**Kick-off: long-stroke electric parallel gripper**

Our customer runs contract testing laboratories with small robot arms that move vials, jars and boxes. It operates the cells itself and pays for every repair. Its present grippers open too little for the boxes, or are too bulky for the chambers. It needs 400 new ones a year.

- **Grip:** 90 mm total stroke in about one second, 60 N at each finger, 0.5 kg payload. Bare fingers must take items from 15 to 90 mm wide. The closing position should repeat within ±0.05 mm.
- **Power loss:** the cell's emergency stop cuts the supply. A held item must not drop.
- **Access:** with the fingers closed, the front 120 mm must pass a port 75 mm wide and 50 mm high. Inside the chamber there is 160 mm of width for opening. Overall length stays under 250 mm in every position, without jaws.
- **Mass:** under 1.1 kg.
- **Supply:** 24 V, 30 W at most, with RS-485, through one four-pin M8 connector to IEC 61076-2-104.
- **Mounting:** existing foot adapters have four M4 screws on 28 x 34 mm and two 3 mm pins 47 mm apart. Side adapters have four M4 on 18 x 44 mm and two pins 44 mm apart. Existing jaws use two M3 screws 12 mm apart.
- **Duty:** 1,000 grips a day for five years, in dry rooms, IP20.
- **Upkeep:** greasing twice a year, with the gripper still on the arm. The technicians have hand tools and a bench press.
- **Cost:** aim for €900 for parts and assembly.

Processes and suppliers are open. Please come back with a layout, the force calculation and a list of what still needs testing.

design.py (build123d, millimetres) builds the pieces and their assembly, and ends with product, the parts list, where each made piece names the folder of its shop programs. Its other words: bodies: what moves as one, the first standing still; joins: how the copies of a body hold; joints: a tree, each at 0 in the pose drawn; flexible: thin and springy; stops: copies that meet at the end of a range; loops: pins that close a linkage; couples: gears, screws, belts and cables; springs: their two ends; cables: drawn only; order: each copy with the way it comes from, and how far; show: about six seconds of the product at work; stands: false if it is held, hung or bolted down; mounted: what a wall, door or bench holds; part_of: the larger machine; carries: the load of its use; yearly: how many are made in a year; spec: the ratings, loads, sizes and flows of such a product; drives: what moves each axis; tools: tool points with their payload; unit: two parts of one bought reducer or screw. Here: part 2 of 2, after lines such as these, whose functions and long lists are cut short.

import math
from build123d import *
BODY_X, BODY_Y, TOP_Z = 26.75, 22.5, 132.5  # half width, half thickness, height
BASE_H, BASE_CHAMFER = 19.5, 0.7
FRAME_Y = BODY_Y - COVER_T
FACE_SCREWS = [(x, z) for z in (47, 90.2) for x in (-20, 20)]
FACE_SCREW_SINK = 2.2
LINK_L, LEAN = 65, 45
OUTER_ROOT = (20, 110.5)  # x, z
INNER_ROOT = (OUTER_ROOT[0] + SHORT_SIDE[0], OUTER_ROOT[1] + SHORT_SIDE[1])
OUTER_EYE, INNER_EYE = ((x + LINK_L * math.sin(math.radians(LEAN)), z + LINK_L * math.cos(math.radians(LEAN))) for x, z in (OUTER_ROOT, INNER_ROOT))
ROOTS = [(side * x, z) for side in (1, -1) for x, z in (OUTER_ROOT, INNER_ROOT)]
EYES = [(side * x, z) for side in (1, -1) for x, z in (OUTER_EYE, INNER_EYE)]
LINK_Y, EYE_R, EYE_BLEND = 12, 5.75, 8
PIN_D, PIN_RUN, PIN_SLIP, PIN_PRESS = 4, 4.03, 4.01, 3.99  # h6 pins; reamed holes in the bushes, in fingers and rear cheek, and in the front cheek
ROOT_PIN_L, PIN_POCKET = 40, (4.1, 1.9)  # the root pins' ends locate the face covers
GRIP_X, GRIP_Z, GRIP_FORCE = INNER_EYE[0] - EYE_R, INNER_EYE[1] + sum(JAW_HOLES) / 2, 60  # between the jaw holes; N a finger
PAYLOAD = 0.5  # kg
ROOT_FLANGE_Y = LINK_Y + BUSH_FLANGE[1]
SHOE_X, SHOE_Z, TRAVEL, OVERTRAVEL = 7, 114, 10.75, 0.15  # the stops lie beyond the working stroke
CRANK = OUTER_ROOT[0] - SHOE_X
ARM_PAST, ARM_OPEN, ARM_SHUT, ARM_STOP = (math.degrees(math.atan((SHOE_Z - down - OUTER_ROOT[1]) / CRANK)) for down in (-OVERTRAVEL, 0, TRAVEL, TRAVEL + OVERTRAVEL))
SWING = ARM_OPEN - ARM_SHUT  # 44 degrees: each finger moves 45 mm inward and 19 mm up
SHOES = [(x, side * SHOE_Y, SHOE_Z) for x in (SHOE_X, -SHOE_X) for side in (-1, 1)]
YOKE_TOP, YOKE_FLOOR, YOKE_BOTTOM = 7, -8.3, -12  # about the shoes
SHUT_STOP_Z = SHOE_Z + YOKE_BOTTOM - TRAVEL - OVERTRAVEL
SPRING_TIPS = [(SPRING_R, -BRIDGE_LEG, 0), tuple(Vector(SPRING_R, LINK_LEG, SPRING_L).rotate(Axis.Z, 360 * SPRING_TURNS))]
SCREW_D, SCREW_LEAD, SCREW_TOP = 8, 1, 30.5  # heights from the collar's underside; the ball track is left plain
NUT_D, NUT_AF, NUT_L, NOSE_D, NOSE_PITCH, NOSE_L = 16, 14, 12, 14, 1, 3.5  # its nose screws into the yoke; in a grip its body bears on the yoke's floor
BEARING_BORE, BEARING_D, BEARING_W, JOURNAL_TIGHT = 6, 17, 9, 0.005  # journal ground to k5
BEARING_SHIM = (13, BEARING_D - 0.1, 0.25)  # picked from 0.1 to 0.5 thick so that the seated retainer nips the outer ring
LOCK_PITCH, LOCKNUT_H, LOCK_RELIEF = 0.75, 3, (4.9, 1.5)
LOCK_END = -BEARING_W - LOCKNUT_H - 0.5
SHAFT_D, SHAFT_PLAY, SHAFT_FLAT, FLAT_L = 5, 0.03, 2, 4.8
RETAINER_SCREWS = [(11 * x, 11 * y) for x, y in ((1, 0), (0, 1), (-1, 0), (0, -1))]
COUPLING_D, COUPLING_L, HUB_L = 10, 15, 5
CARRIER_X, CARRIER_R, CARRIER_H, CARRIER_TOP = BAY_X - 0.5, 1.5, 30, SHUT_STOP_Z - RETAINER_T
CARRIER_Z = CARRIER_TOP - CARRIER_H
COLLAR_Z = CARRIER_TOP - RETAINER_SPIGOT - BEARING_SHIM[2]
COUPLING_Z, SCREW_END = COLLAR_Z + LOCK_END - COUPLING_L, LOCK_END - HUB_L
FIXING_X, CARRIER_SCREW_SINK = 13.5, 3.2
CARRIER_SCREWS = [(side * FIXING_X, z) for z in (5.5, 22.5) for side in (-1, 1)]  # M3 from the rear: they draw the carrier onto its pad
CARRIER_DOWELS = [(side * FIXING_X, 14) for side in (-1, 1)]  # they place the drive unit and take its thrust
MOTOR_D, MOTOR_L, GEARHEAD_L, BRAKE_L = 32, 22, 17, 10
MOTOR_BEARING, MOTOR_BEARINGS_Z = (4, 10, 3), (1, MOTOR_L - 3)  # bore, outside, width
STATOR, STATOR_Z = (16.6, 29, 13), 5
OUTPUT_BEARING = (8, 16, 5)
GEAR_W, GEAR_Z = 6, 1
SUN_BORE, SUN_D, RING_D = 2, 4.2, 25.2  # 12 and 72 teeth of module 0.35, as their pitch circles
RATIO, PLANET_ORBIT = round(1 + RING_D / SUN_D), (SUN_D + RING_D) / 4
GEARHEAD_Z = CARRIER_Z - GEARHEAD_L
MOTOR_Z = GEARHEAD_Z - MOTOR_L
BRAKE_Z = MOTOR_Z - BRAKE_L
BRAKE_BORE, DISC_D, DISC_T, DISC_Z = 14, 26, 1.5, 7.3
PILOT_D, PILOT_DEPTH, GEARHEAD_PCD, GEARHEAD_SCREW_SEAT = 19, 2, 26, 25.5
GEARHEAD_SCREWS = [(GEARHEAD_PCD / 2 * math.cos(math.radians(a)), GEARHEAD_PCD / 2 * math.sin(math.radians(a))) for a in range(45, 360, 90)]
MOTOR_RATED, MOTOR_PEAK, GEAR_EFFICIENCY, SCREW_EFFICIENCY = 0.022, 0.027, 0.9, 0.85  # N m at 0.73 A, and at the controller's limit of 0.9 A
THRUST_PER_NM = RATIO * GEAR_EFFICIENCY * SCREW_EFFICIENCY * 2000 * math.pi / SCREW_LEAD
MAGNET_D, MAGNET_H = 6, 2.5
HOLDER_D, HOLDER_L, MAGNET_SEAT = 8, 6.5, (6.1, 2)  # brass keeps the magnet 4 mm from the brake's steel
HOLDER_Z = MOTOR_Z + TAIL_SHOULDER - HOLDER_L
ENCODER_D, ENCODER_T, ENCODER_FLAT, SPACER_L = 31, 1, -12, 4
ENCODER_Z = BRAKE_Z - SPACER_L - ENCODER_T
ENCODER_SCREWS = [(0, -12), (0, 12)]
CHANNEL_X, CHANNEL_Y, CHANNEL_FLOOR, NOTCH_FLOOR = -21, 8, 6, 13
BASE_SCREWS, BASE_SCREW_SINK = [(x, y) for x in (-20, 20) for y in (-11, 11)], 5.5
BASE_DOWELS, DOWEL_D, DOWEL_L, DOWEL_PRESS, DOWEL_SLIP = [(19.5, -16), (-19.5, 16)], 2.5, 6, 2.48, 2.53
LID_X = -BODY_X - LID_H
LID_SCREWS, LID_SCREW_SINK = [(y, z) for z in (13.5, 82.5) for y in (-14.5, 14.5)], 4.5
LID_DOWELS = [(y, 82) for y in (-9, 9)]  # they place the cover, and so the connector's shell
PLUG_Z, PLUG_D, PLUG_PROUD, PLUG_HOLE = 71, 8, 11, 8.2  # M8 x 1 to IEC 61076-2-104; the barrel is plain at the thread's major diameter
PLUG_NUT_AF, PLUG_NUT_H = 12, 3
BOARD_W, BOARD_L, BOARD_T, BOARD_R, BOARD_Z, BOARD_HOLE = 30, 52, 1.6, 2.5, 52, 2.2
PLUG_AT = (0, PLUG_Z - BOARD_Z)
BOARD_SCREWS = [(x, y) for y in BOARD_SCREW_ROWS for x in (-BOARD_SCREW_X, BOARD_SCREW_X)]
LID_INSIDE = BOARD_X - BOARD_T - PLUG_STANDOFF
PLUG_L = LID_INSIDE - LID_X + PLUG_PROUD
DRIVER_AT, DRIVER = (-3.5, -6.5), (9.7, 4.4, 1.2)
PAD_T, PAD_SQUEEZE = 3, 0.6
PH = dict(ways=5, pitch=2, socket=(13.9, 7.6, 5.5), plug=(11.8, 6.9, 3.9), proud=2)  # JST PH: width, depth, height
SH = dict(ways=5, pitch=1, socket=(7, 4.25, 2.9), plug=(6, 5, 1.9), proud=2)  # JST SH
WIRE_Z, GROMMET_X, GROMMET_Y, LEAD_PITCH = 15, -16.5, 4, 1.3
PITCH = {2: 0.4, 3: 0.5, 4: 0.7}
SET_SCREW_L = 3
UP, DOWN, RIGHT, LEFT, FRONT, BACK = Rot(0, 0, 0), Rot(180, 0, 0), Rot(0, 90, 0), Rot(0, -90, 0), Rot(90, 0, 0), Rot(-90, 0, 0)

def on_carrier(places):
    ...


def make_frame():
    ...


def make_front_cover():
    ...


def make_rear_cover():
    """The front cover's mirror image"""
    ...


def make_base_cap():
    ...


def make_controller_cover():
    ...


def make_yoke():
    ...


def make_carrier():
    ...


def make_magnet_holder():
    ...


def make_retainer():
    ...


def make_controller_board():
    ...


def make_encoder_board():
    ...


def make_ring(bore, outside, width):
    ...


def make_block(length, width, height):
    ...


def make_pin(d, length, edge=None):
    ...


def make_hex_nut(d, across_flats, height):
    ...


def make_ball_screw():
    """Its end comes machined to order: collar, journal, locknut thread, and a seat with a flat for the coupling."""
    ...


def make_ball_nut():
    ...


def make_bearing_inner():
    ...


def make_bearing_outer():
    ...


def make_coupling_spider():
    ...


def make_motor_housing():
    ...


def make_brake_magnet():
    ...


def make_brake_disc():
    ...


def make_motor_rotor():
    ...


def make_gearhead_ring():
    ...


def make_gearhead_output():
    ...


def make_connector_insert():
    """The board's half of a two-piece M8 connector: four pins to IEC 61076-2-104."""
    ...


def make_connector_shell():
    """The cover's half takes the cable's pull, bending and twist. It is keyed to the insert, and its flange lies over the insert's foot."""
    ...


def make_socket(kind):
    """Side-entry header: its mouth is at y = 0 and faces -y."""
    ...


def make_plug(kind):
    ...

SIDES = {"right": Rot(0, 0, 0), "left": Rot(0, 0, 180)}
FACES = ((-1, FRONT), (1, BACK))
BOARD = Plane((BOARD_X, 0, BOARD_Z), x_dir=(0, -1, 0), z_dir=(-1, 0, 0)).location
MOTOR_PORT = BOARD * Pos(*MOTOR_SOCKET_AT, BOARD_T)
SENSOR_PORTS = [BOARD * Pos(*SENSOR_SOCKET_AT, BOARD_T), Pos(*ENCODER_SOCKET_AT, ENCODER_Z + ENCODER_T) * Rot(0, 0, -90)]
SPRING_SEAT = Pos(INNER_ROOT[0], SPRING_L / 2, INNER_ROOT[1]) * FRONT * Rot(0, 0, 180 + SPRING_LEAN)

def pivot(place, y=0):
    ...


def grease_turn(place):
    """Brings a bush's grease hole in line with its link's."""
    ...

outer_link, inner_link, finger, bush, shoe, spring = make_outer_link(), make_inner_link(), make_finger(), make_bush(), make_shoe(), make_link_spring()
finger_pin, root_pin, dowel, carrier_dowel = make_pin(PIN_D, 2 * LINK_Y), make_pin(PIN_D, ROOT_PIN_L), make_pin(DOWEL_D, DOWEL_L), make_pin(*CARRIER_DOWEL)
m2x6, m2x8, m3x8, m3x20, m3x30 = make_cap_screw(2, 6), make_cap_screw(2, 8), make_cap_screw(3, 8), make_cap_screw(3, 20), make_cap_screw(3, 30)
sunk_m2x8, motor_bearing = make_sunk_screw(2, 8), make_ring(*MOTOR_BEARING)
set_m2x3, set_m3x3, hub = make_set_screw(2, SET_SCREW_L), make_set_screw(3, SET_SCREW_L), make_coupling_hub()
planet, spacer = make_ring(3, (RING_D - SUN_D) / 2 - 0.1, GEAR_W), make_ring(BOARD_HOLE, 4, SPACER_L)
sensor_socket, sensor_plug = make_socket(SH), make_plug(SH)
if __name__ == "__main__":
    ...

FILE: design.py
    assembly = Compound(children=[
        Location() * make_frame(),  # Frame-1
        Location() * make_base_cap(),  # Base cap-1
        Location() * make_front_cover(),  # Front cover-1
        Location() * make_rear_cover(),  # Rear cover-1
        Location() * make_controller_cover(),  # Controller cover-1
        *[pivot(place, side * (BODY_Y - FACE_SCREW_SINK)) * facing * m2x6 for side, facing in FACES for place in FACE_SCREWS],  # Face screw
        *[Pos(LID_X + LID_SCREW_SINK, y, z) * LEFT * m2x6 for y, z in LID_SCREWS],  # Cover screw
        *[Pos(x, y, BASE_SCREW_SINK) * DOWN * m3x20 for x, y in BASE_SCREWS],  # Base screw
        *[Pos(x, y, BASE_H - DOWEL_L / 2) * dowel for x, y in BASE_DOWELS],  # Base dowel
        *[Pos(DOWEL_L / 2 - BODY_X, y, z) * LEFT * dowel for y, z in LID_DOWELS],  # Cover dowel

        *[side * pivot(OUTER_ROOT) * Rot(0, LEAN, 0) * outer_link for side in SIDES.values()],  # Outer link
        *[side * pivot(INNER_ROOT) * Rot(0, LEAN, 0) * inner_link for side in SIDES.values()],  # Inner link
        *[side * pivot(INNER_EYE) * finger for side in SIDES.values()],  # Finger
        *[pivot(place, side * y) * grease_turn(place) * facing * bush for ends in zip(ROOTS, EYES) for side, facing in FACES for place, y in zip(ends, (ROOT_FLANGE_Y, LINK_Y))],  # Bush
        *[pivot(place, ROOT_PIN_L / 2) * FRONT * root_pin for place in ROOTS],  # Root pin
        *[side * SPRING_SEAT * spring for side in SIDES.values()],  # Link spring
        *[pivot(place, LINK_Y) * FRONT * finger_pin for place in EYES],  # Finger pin
        *[side * pivot(eye) * facing * Pos(0, 0, PIN_D / 2 + SET_SCREW_L) * set_m3x3 for side in SIDES.values() for eye, facing in ((OUTER_EYE, DOWN), (INNER_EYE, LEFT))],  # Pin set screw

        Pos(0, 0, SHOE_Z) * make_yoke(),  # Yoke-1
        *[Pos(x, y, z) * Rot(0, math.copysign(ARM_OPEN, x), 0) * (FRONT if y < 0 else BACK) * shoe for x, y, z in SHOES],  # Shoe
        Pos(0, 0, SHOE_Z + YOKE_FLOOR) * make_ball_nut(),  # Ball nut-1
        Pos(0, 0, COLLAR_Z) * make_ball_screw(),  # Ball screw-1
        Pos(0, 0, COLLAR_Z - BEARING_W) * make_bearing_inner(),  # Screw bearing inner-1
        Pos(0, 0, COLLAR_Z - BEARING_W) * make_bearing_outer(),  # Screw bearing outer-1
        Pos(0, 0, COLLAR_Z - BEARING_W - LOCKNUT_H) * make_hex_nut(BEARING_BORE, 10, LOCKNUT_H),  # Locknut-1
        Pos(0, 0, CARRIER_Z) * make_carrier(),  # Carrier-1
        Pos(0, 0, COLLAR_Z) * make_ring(*BEARING_SHIM),  # Bearing shim-1
        Pos(0, 0, CARRIER_TOP) * make_retainer(),  # Retainer-1
        *[Pos(x, y, SHUT_STOP_Z) * sunk_m2x8 for x, y in RETAINER_SCREWS],  # Retainer screw
        *[pivot(place, FRAME_Y - CARRIER_SCREW_SINK) * BACK * m3x8 for place in on_carrier(CARRIER_SCREWS)],  # Carrier screw
        *[pivot(place, FRAME_Y) * FRONT * carrier_dowel for place in on_carrier(CARRIER_DOWELS)],  # Carrier dowel
        Pos(0, 0, COUPLING_Z) * hub,  # Coupling hub-1
        Pos(0, 0, COUPLING_Z + COUPLING_L) * Rot(0, 180, 0) * hub,  # Coupling hub-2
        Pos(0, 0, COUPLING_Z + HUB_L) * make_coupling_spider(),  # Coupling spider-1
        *[Pos(0, -SHAFT_FLAT - SET_SCREW_L, COUPLING_Z + z) * FRONT * set_m2x3 for z in (HUB_L / 2, COUPLING_L - HUB_L / 2)],  # Coupling set screw

        Pos(0, 0, GEARHEAD_Z) * make_gearhead_ring(),  # Gearhead ring-1
        Pos(0, 0, GEARHEAD_Z) * make_gearhead_output(),  # Gearhead output-1
        Pos(0, 0, CARRIER_Z - OUTPUT_BEARING[2]) * make_ring(*OUTPUT_BEARING),  # Gearhead bearing-1
        *[Rot(0, 0, angle) * Pos(PLANET_ORBIT, 0, GEARHEAD_Z + GEAR_Z) * planet for angle in (0, 120, 240)],  # Gearhead planet
        Pos(0, 0, GEARHEAD_Z + GEAR_Z) * make_ring(SUN_BORE, SUN_D, GEAR_W),  # Gearhead sun-1
        *[Pos(x, y, CARRIER_Z + GEARHEAD_SCREW_SEAT) * m3x30 for x, y in GEARHEAD_SCREWS],  # Gearhead screw
        Pos(0, 0, MOTOR_Z) * make_motor_housing(),  # Motor housing-1
        Pos(0, 0, MOTOR_Z + STATOR_Z) * make_ring(*STATOR),  # Motor stator-1
        Pos(0, 0, MOTOR_Z) * make_motor_rotor(),  # Motor rotor-1
        *[Pos(0, 0, MOTOR_Z + z) * motor_bearing for z in MOTOR_BEARINGS_Z],  # Motor bearing
        Pos(0, 0, BRAKE_Z) * make_brake_magnet(),  # Brake magnet-1
        Pos(0, 0, BRAKE_Z + DISC_Z) * make_brake_disc(),  # Brake disc-1

        Pos(0, 0, HOLDER_Z) * make_magnet_holder(),  # Magnet holder-1
        Pos(0, 0, HOLDER_Z + MAGNET_SEAT[1] - MAGNET_H) * make_pin(MAGNET_D, MAGNET_H, 0.15),  # Encoder magnet-1
        Pos(0, 0, ENCODER_Z) * make_encoder_board(),  # Encoder board-1
        *[Pos(x, y, BRAKE_Z - SPACER_L) * spacer for x, y in ENCODER_SCREWS],  # Board spacer
        *[Pos(x, y, ENCODER_Z) * DOWN * m2x8 for x, y in ENCODER_SCREWS],  # Spacer screw
        BOARD * make_controller_board(),  # Controller board-1
        *[BOARD * Pos(x, y, BOARD_T) * m2x6 for x, y in BOARD_SCREWS],  # Board screw
        BOARD * Pos(*DRIVER_AT, BOARD_T) * make_block(*DRIVER),  # Bridge chip-1
        BOARD * Pos(*DRIVER_AT, BOARD_T + DRIVER[2]) * make_block(*DRIVER[:2], PAD_T),  # Thermal pad-1
        BOARD * Pos(*PLUG_AT, BOARD_T) * make_connector_insert(),  # M8 connector-1
        Pos(LID_INSIDE, 0, PLUG_Z) * LEFT * make_connector_shell(),  # Connector shell-1
        Pos(LID_X, 0, PLUG_Z) * LEFT * make_hex_nut(PLUG_D, PLUG_NUT_AF, PLUG_NUT_H),  # Panel nut-1
        MOTOR_PORT * make_socket(PH),  # Phase socket-1
        MOTOR_PORT * make_plug(PH),  # Phase plug-1
        *[port * sensor_socket for port in SENSOR_PORTS],  # Signal socket
        *[port * sensor_plug for port in SENSOR_PORTS],  # Signal plug
    ])


# ---------------------------------------------------------------- product

def copies(name, *numbers):
    """Names of copies: copies("Pin", 3) is the first three, copies("Pin", 3, 4) the third to the fourth."""
    first, last = numbers if len(numbers) == 2 else (1, numbers[0])
    return [f"{name}-{n}" for n in range(first, last + 1)]


def thread(male, d, pitch, start, end):
    return {"male": male, "d": d, "pitch": pitch, "from": list(start), "to": list(end)}


def put(names, way=None, travel=None):
    return {"put": [names] if isinstance(names, str) else names, **({"from": list(way), "travel": travel} if way else {})}


def at(place):
    return [place[0], 0, place[1]]


PX, MX, PY, MY, PZ, MZ = [1, 0, 0], [-1, 0, 0], [0, 1, 0], [0, -1, 0], [0, 0, 1], [0, 0, -1]
HANDS = [("right", 1, 1), ("left", -1, 2)]  # name, sign of x, number of the copies
LINKS = [(f"{hand} {kind.lower()} link", f"{kind} link-{n}") for hand, _, n in HANDS for kind in ("Outer", "Inner")]  # in the order of ROOTS
GEARMOTOR = ["Motor housing-1", "Motor stator-1", "Motor rotor-1", *copies("Motor bearing", 2), "Brake magnet-1", "Brake disc-1",
             "Gearhead ring-1", "Gearhead output-1", "Gearhead bearing-1", "Gearhead sun-1", *copies("Gearhead planet", 3)]
COUPLING = [*copies("Coupling hub", 2), "Coupling spider-1"]
LINK_RANGE = [ARM_OPEN - ARM_PAST, ARM_OPEN - ARM_STOP]
SHOE_RANGE = [CRANK / math.cos(math.radians(ARM_OPEN)) - CRANK / math.cos(math.radians(arm)) for arm in (ARM_STOP, 0)]


def slot_way(sign):
    """Along a crank arm's slot, from the shoe toward the root."""
    return [sign * math.cos(math.radians(ARM_OPEN)), 0, -math.sin(math.radians(ARM_OPEN))]


def link_steps(k):
    """Bushes into a link (those of an inner link capture its spring), the link down into the head, then its root pin."""
    (body, copy), sign = LINKS[k], math.copysign(1, ROOTS[k][0])
    spring = [put(f"Link spring-{(k + 1) // 2}", [-sign, 0, -1], 20)] if k % 2 else []
    return [{"group": body, "steps": [put(copy), *spring, put(copies("Bush", 4 * k + 1, 4 * k + 2), MY, 10), put(copies("Bush", 4 * k + 3, 4 * k + 4), PY, 10)]},
            put("@" + body, [0.3 * sign, 0, 1], 35), put(f"Root pin-{k + 1}", PY, 45)]


def finger_steps(sign, n):
    return [put(f"Finger-{n}", [sign, 0, 1], 40), put(copies("Finger pin", 2 * n - 1, 2 * n), MY, 30),
            put(f"Pin set screw-{2 * n - 1}", MZ, 8), put(f"Pin set screw-{2 * n}", [-sign, 0, 0], 8)]


def spring_tip(hand, end):
    return list((SIDES[hand] * SPRING_SEAT * Pos(SPRING_TIPS[end])).position)


def contact(port, kind, way):
    """Where a wire enters a plug."""
    return (port * Pos((way - (kind["ways"] - 1) / 2) * kind["pitch"], -kind["proud"], kind["socket"][2] / 2)).position


def wire(d, colour, points):
    return {"d": d, "finish": colour + " plastic", "through": [["frame", list(point), way] for point, way in points]}


def motor_wire(way, colour, bend=4.5, bow=1.5):
    """Out through the base cap's notch and up to the plug, with a bow of slack."""
    x, y, z = contact(MOTOR_PORT, PH, way)
    start = GROMMET_Y + (PH["ways"] // 2 - way) * LEAD_PITCH
    return wire(1.1, colour, [((GROMMET_X, start, WIRE_Z), MX), ((x - bow + bend, start, WIRE_Z), MX), ((x - bow, (start + y) / 2, WIRE_Z + bend), PZ), ((x, y, z), PZ)])


def sensor_wire(way, colour, bend=2.5):
    x, y, z = contact(SENSOR_PORTS[0], SH, way)
    start, riser = contact(SENSOR_PORTS[1], SH, way), (CHANNEL_X - MOTOR_D / 2) / 2
    lane = start.Y
    return wire(0.6, colour, [(start, MX), ((riser + bend, lane, start.Z), MX), ((riser, lane, start.Z + bend), PZ), ((riser, lane, WIRE_Z - bend), PZ),
                              ((riser - bend, lane, WIRE_Z), MX), ((x + bend, lane, WIRE_Z), MX), ((x, lane, WIRE_Z + bend), PZ), ((x, y, z), PZ)])


SATIN = "#e6e7ea anodised aluminium"
GEARMOTOR_NAME = "brushless motor 24 V 10 W, 32 mm, with planetary gearbox 7:1 and spring-applied brake 0.04 N m, 24 V 2.4 W"
BALL_SCREW_NAME = "rolled ball screw 8 x 1, 58 HRC, with M14 x 1 nosed nut and wipers, axial play 0.005, 1.5 kN dynamic, 3 kN static"
BEARING_NAME = "double-row angular contact ball bearing 30/6-2RS, 6 x 17 x 9"
COUPLING_NAME = "jaw coupling 10 x 15, size 5, bores 5, polyurethane spider 98 Shore A, 0.9 N m"
PLATED = "#55565a nickel-plated brass"
HARD_PIN = {"material": "stainless steel 420", "finish": "#66686c stainless steel"}

product = {
    "name": "Long-stroke electric parallel gripper",
    "yearly": 400,
    "part_of": "robot arm",
    "stands": False,
    "mounted": ["Base cap-1"],
    "pieces": {
        "Frame": {"folder": "frame", "material": "aluminium 6061-T6", "finish": SATIN},
        "Base cap": {"folder": "base_cap", "material": "aluminium 6061-T6", "finish": SATIN},
        "Front cover": {"folder": "front_cover", "material": "aluminium 6061-T6", "finish": SATIN},
        "Rear cover": {"folder": "rear_cover", "material": "aluminium 6061-T6", "finish": SATIN},
        "Controller cover": {"folder": "controller_cover", "material": "aluminium 6061-T6", "finish": SATIN},
        "Outer link": {"folder": "outer_link", "material": "aluminium 7075-T6", "finish": SATIN},
        "Inner link": {"folder": "inner_link", "material": "aluminium 6061-T6", "finish": SATIN},
        "Finger": {"folder": "finger", "material": "aluminium 7075-T6", "finish": SATIN},
        "Bush": {"folder": "bush", "material": "phosphor bronze", "finish": "bronze"},
        "Link spring": {"folder": "link_spring", "material": "stainless spring steel 301", "finish": "stainless steel", "flexible": True},
        "Yoke": {"folder": "yoke", "material": "steel C45", "finish": "blackened steel"},
        "Shoe": {"folder": "shoe", "material": "phosphor bronze", "finish": "bronze"},
        "Magnet holder": {"folder": "magnet_holder", "material": "brass C360", "finish": "brass"},
        "Carrier": {"folder": "carrier", "material": "aluminium 6061-T6", "finish": "aluminium"},
        "Retainer": {"folder": "retainer", "material": "steel C45", "finish": "blackened steel"},
        "Controller board": {"folder": "controller_board", "material": "FR4", "finish": "green plastic"},
        "Encoder board": {"folder": "encoder_board", "material": "FR4", "finish": "green plastic"},

        "Ball screw": {"bought": BALL_SCREW_NAME, "material": "steel", "finish": "steel", "grams": 15,
                       "threads": [thread(True, BEARING_BORE, LOCK_PITCH, (0, 0, LOCK_END), (0, 0, -BEARING_W))]},
        "Ball nut": {"bought": BALL_SCREW_NAME, "material": "steel", "finish": "steel", "grams": 16,
                     "threads": [thread(True, NOSE_D, NOSE_PITCH, (0, 0, -NOSE_L), (0, 0, 0))]},
        "Motor housing": {"bought": GEARMOTOR_NAME, "material": "steel", "finish": "blackened steel", "grams": 30},
        "Brake disc": {"bought": GEARMOTOR_NAME, "material": "steel", "finish": "steel", "grams": 3},
        "Brake magnet": {"bought": GEARMOTOR_NAME, "material": "steel", "finish": "blackened steel", "grams": 36,
                          "threads": [thread(False, 2, PITCH[2], (x, y, 0), (x, y, 4)) for x, y in ENCODER_SCREWS]},
        "Motor stator": {"bought": GEARMOTOR_NAME, "material": "steel", "finish": "copper", "grams": 38},
        "Motor rotor": {"bought": GEARMOTOR_NAME, "material": "steel", "finish": "steel", "grams": 19},
        "Motor bearing": {"bought": GEARMOTOR_NAME, "material": "steel", "finish": "steel", "grams": 1.2},
        "Gearhead ring": {"bought": GEARMOTOR_NAME, "material": "steel", "finish": "steel", "grams": 55,
                          "threads": [thread(False, 3, PITCH[3], (x, y, GEARHEAD_L), (x, y, GEARHEAD_L - 5.5)) for x, y in GEARHEAD_SCREWS]},
        "Gearhead output": {"bought": GEARMOTOR_NAME, "material": "steel", "finish": "steel", "grams": 13},
        "Gearhead bearing": {"bought": GEARMOTOR_NAME, "material": "steel", "finish": "steel", "grams": 4},
        "Gearhead planet": {"bought": GEARMOTOR_NAME, "material": "steel", "finish": "steel", "grams": 3.7},
        "Gearhead sun": {"bought": GEARMOTOR_NAME, "material": "steel", "finish": "steel", "grams": 0.6},
        "Screw bearing inner": {"bought": BEARING_NAME, "material": "steel", "finish": "steel", "grams": 2.8},
        "Screw bearing outer": {"bought": BEARING_NAME, "material": "steel", "finish": "steel", "grams": 7},
        "Coupling hub": {"bought": COUPLING_NAME, "material": "aluminium", "finish": "aluminium", "grams": 1,
                         "threads": [thread(False, 2, PITCH[2], (0, -COUPLING_D / 2, HUB_L / 2), (0, -SHAFT_D / 2, HUB_L / 2))]},
        "Coupling spider": {"bought": COUPLING_NAME, "material": "TPU", "finish": "red plastic", "grams": 0.3},
        "Encoder magnet": {"bought": "MAGNET 6x2.5"},  # magnetised across its diameter
        "Bearing shim": {"bought": "bearing shim ring 13 x 17 x 0.25", "material": "steel", "finish": "steel", "grams": 0.2},
        "Board spacer": {"bought": "brass spacer 2.2 x 4 x 4", "material": "brass", "finish": "brass", "grams": 0.3},
        "Bridge chip": {"bought": "DRV8313 three-phase bridge chip, 60 V 2.5 A, HTSSOP-28", "material": "epoxy", "finish": "black plastic", "grams": 0.12},
        "Thermal pad": {"bought": "self-adhesive silicone thermal pad, 3 mm, 6 W/mK", "material": "silicone", "finish": "#6fa8dc plastic", "grams": 0.4},
        "M8 connector": {"bought": "M8 connector insert, male, 4 pins, 30 V 4 A, board mount", "material": "PA6-GF30", "finish": "black plastic", "grams": 1},
        "Connector shell": {"bought": "M8 connector shell for rear mounting", "material": "brass", "finish": PLATED, "grams": 3.7,
                            "threads": [thread(True, PLUG_D, 1, (0, 0, 0), (0, 0, PLUG_L))]},
        "Panel nut": {"bought": "panel nut M8 x 1, 12 across flats", "material": "brass", "finish": PLATED, "grams": 1.8,
                      "threads": [thread(False, PLUG_D, 1, (0, 0, 0), (0, 0, PLUG_NUT_H))]},
        "Phase socket": {"bought": "JST PH socket S5B-PH-SM4-TB, 2 A", "material": "PA6", "finish": "#f0ead6 plastic", "grams": 0.6},
        "Phase plug": {"bought": "JST PH plug PHR-5, 2 A", "material": "PA6", "finish": "white plastic", "grams": 0.4},
        "Signal socket": {"bought": "JST SH socket SM05B-SRSS-TB, 1 A", "material": "PA6", "finish": "#f0ead6 plastic", "grams": 0.1},
        "Signal plug": {"bought": "JST SH plug SHR-05V-S, 1 A", "material": "PA6", "finish": "white plastic", "grams": 0.07},
        "Root pin": {"bought": "hardened and ground dowel pin 4 x 40, h6", **HARD_PIN, "grams": 3.9},
        "Finger pin": {"bought": "hardened and ground dowel pin 4 x 24, h6", **HARD_PIN, "grams": 2.3},
        "Base dowel": {"bought": "ISO2338 2.5x6"},
        "Cover dowel": {"bought": "ISO2338 2.5x6"},
        "Carrier dowel": {"bought": "ISO2338 3x10"},
        "Face screw": {"bought": "ISO4762 M2x6", "finish": "blackened steel"},
        "Cover screw": {"bought": "ISO4762 M2x6", "finish": "blackened steel"},
        "Board screw": {"bought": "ISO4762 M2x6", "finish": "blackened steel"},
        "Spacer screw": {"bought": "ISO4762 M2x8"},
        "Base screw": {"bought": "ISO4762 M3x20"},
        "Gearhead screw": {"bought": "ISO4762 M3x30"},
        "Retainer screw": {"bought": "ISO10642 M2x8"},
        "Carrier screw": {"bought": "ISO4762 M3x8"},
        "Pin set screw": {"bought": "ISO4026 M3x3", "finish": "blackened steel"},
        "Coupling set screw": {"bought": "ISO4026 M2x3"},
        "Locknut": {"bought": "ISO4035 M6x0.75"},
    },
    # The planets also spin on their own pins
    "bodies": {
        "frame": ["Frame-1"],
        "rotor": ["Motor rotor-1", "Gearhead sun-1", "Brake disc-1", "Magnet holder-1", "Encoder magnet-1"],
        "screw": ["Ball screw-1", "Locknut-1", "Screw bearing inner-1", *COUPLING, *copies("Coupling set screw", 2),
                  "Gearhead output-1", *copies("Gearhead planet", 3)],
        "yoke": ["Yoke-1", "Ball nut-1"],
        **{f"shoe {n}": [f"Shoe-{n}"] for n in range(1, len(SHOES) + 1)},
        **{body: [copy, *copies("Bush", 4 * k + 1, 4 * k + 4)] for k, (body, copy) in enumerate(LINKS)},
        **{f"{hand} finger": [f"Finger-{n}", *copies("Finger pin", 2 * n - 1, 2 * n), *copies("Pin set screw", 2 * n - 1, 2 * n)] for hand, _, n in HANDS},
    },
    "joins": [
        *[[bush, copy, "glue"] for k, (_, copy) in enumerate(LINKS) for bush in copies("Bush", 4 * k + 1, 4 * k + 4)],
        *[[name, "Frame-1", "press"] for name in (*copies("Root pin", 4), *copies("Carrier dowel", 2), *copies("Cover dowel", 2))],
        *[[name, "Base cap-1", "press"] for name in copies("Base dowel", 2)],
        ["Magnet holder-1", "Motor rotor-1", "glue"],
        ["Encoder magnet-1", "Magnet holder-1", "glue"],
        *[[name, "Controller board-1", "solder"] for name in ("M8 connector-1", "Bridge chip-1", "Phase socket-1", "Signal socket-1")],
        ["Signal socket-2", "Encoder board-1", "solder"],
        ["Thermal pad-1", "Bridge chip-1", "glue"],
        # The plugs are held by their friction locks and pull out by hand
        ["Phase plug-1", "Phase socket-1", "press"],
        *[[f"Signal plug-{n}", f"Signal socket-{n}", "press"] for n in (1, 2)],
    ],
    "joints": [
        {"name": "grip", "type": "slide", "on": "frame", "moves": "yoke", "at": [0, 0, SHOE_Z], "axis": MZ, "range": [-OVERTRAVEL, TRAVEL + OVERTRAVEL]},
        {"name": "screw", "type": "hinge", "on": "frame", "moves": "screw", "at": [0, 0, COLLAR_Z - BEARING_W / 2], "axis": PZ},
        {"name": "rotor", "type": "hinge", "on": "frame", "moves": "rotor", "at": [0, 0, MOTOR_Z + MOTOR_L / 2], "axis": PZ},
        *[{"name": body, "type": "hinge", "on": "frame", "moves": body, "at": at(root), "axis": MY if root[0] > 0 else PY, "range": LINK_RANGE}
          for (body, _), root in zip(LINKS, ROOTS)],
        *[{"name": f"{hand} finger", "type": "hinge", "on": f"{hand} outer link", "moves": f"{hand} finger", "at": at(EYES[2 * n - 2]),
           "axis": [0, sign, 0], "range": LINK_RANGE} for hand, sign, n in HANDS],
        *[{"name": f"shoe {k}", "type": "slide", "on": f"{hand} outer link", "moves": f"shoe {k}", "at": list(SHOES[k - 1]), "axis": slot_way(sign), "range": SHOE_RANGE}
          for hand, sign, n in HANDS for k in (2 * n - 1, 2 * n)],
    ],
    "loops": [
        *[{"between": [f"{hand} finger", f"{hand} inner link"], "at": at(EYES[2 * n - 1]), "axis": PY} for hand, _, n in HANDS],
        *[{"between": [f"shoe {k}", "yoke"], "at": list(place), "axis": PY} for k, place in enumerate(SHOES, 1)],
    ],
    # Motion is counted back from the yoke, but power runs the other way: rotor, gearhead, screw, nut
    "couples": [
        {"follows": "screw", "drive": "grip", "ratio": 360 / SCREW_LEAD, "between": ["Ball screw-1", "Ball nut-1"], "unit": True},
        {"follows": "rotor", "drive": "screw", "ratio": RATIO, "between": ["Gearhead sun-1", "Gearhead output-1"], "unit": True},
    ],
    "springs": [{"copy": f"Link spring-{n}", "from": ["frame", spring_tip(hand, 0)], "to": [f"{hand} inner link", spring_tip(hand, 1)]} for hand, _, n in HANDS],
    # After power-up the brake stays on until the cell commands the search for the open stop.
    # That runs at a tenth of the speed and a third of the current. A ball screw can't wedge there.
    "stops": [
        {"joint": "grip", "at": -OVERTRAVEL, "between": ["Yoke-1", "Frame-1"]},
        {"joint": "grip", "at": TRAVEL + OVERTRAVEL, "between": ["Yoke-1", "Retainer-1"]},
    ],
    # A full grip takes 620 N at the nut with springs and pivot friction, against 740 N rated. The brake closes at every grip, before the arm lifts, and holds it without power: it needs 0.014 of its 0.04 N m.
    "drives": [{"joint": "grip", "by": ["Motor stator-1", "Motor rotor-1"], "rated": round(MOTOR_RATED * THRUST_PER_NM),
                "peak": round(MOTOR_PEAK * THRUST_PER_NM), "speed": TRAVEL, "brake": True}],
    # The workpiece hangs between both fingers
    "tools": [{"on": "Finger-1", "at": [GRIP_X, 0, GRIP_Z], "payload_kg": PAYLOAD}],
    "carries": [{"on": copies("Finger", 2), "newtons": round(9.81 * PAYLOAD)}],
    # Rails
    #   +3.3 V, 0.15 A: from the controller's step-down converter to microcontroller, transceiver, memory, amplifiers and encoder.
    # Loads and inputs
    #   Motor, 0.9 A peak: DRV8313 bridge (2.5 A) with all three phases modulated, JST PH plug (2 A) pins 3 to 5, three AWG 24 leads through the base cap's notch.
    #   Brake, 24 V 0.1 A, lifted by current: a low-side switch with flyback diode, the same plug's pins 1 and 2, two AWG 24 leads.
    #   Encoder, 3.3 V 15 mA: the microcontroller's SSI port, five AWG 30 wires with a JST SH plug at each end.
    #   Gripping force: the currents of two phases, each by a shunt and a two-way amplifier (1.6 A either way) on the controller.
    #   RS-485: M8 pins 4 and 2, soldered into the controller. There is no fan or stop input: the cell's stop cuts the 24 V, and the brake falls in.
    "cables": [
        *[motor_wire(way, colour) for way, colour in enumerate(("red", "black", "yellow", "green", "blue"))],
        *[sensor_wire(way, colour) for way, colour in enumerate(("red", "black", "white", "orange", "grey"))],
    ],
    # All screws, set screws and nuts go in with medium threadlocker; ball screw, guide, shoes and bushes are greased.
    # The ball nut is run onto its screw from its transport sleeve. A gauge on the cover's dowels centres the M8 insert while the controller is screwed down.
    # The leads are plugged while the foot is still open; the base cap's notch then closes round them.
    # The phase plug comes on the motor's leads, and both signal plugs on one harness
    "order": [
        put("Frame-1"), put(copies("Carrier dowel", 2), PY, 15), put(copies("Cover dowel", 2), MX, 10),
        {"group": "spindle", "steps": [
            put("Ball screw-1"), put(["Screw bearing inner-1", "Screw bearing outer-1"], MZ, 30),
            put("Locknut-1", MZ, 15), put(COUPLING, MZ, 15), put("Coupling set screw-2", MY, 10)]},
        {"group": "encoder", "steps": [put("Encoder board-1"), put("Signal socket-2", PZ, 10), put("Signal plug-2", MX, 10)]},
        {"group": "gearmotor", "steps": [
            put(GEARMOTOR), put("Magnet holder-1", MZ, 15), put("Encoder magnet-1", MZ, 10), put(copies("Board spacer", 2), MZ, 10),
            put("@encoder", MZ, 15), put(copies("Spacer screw", 2), MZ, 15)]},
        {"group": "yoke", "steps": [put("Yoke-1"), put("Ball nut-1", PZ, 25)]},
        {"group": "drive", "steps": [
            put("Carrier-1"), put("@spindle", PZ, 40), put("@gearmotor", MZ, 15), put(copies("Gearhead screw", 4), PZ, 45),
            put("Bearing shim-1", PZ, 35), put("Retainer-1", PZ, 35), put(copies("Retainer screw", 4), PZ, 15), put("Coupling set screw-1", MY, 20),
            put("@yoke", PZ, 20)]},  # screwed on
        put("@drive", MY, 45), put(copies("Carrier screw", 4), PY, 15),
        *[step for k in range(len(LINKS)) for step in link_steps(k)],
        put(["Shoe-1", "Shoe-3"], MY, 15), put(["Shoe-2", "Shoe-4"], PY, 15),
        *[step for _, sign, n in HANDS for step in finger_steps(sign, n)],
        {"group": "controller", "steps": [
            put("Controller board-1"), put(["Bridge chip-1", "Phase socket-1", "Signal socket-1", "M8 connector-1"], MX, 10)]},
        put("@controller", MX, 15), put(copies("Board screw", 4), MX, 15),
        put(["Phase plug-1", "Signal plug-1"], MZ, 8),
        {"group": "base", "steps": [put("Base cap-1"), put(copies("Base dowel", 2), PZ, 10)]},
        put("@base", MZ, 25), put(copies("Base screw", 4), MZ, 30),
        {"group": "lid", "steps": [put("Controller cover-1"), put("Connector shell-1", PX, 20), put("Panel nut-1", MX, 15)]},
        put("Thermal pad-1", MX, 15), put("@lid", MX, 25), put(copies("Cover screw", 4), MX, 15),
        put("Front cover-1", MY, 10), put(copies("Face screw", 4), MY, 15),
        put("Rear cover-1", PY, 10), put(copies("Face screw", 5, 8), PY, 15),
    ],
    "show": [
        {"move": {"grip": -OVERTRAVEL}, "seconds": 0.3}, {"move": {"grip": TRAVEL}, "seconds": 1.3}, {"move": {"grip": 0}, "seconds": 1.3},
        {"move": {"grip": 0.5 * TRAVEL}, "seconds": 0.8}, {"move": {"grip": 0.7 * TRAVEL}, "seconds": 1.2}, {"move": {"grip": 0}, "seconds": 1},
    ],
    "spec": {
        "size": [144, 45, 203], "grams": 925, "volts": 24, "watts": 30, "ip": 20,
        "mates": [["Base cap-1", "M4"], ["Frame-1", "M4"], ["Finger-1", "M3"], ["Finger-2", "M3"], ["Connector shell-1", "M8x1"]],
        "loads": [{"on": f"Finger-{n}", "newtons": GRIP_FORCE, "way": [sign, 0, 0], "at": [sign * GRIP_X, 0, GRIP_Z]} for _, sign, n in HANDS],
        # Each side has half of the rated thrust, and needs 310 N of it at a friction of 0.1, 330 N at 0.15
        "work": [{"drive": "grip", "by": "motor", "out": f"{hand} outer link", "travel": round(SWING),
                  "rated": round(MOTOR_RATED * THRUST_PER_NM / 2), "newtons": GRIP_FORCE * LINK_L} for hand, _, _ in HANDS],
    },
}
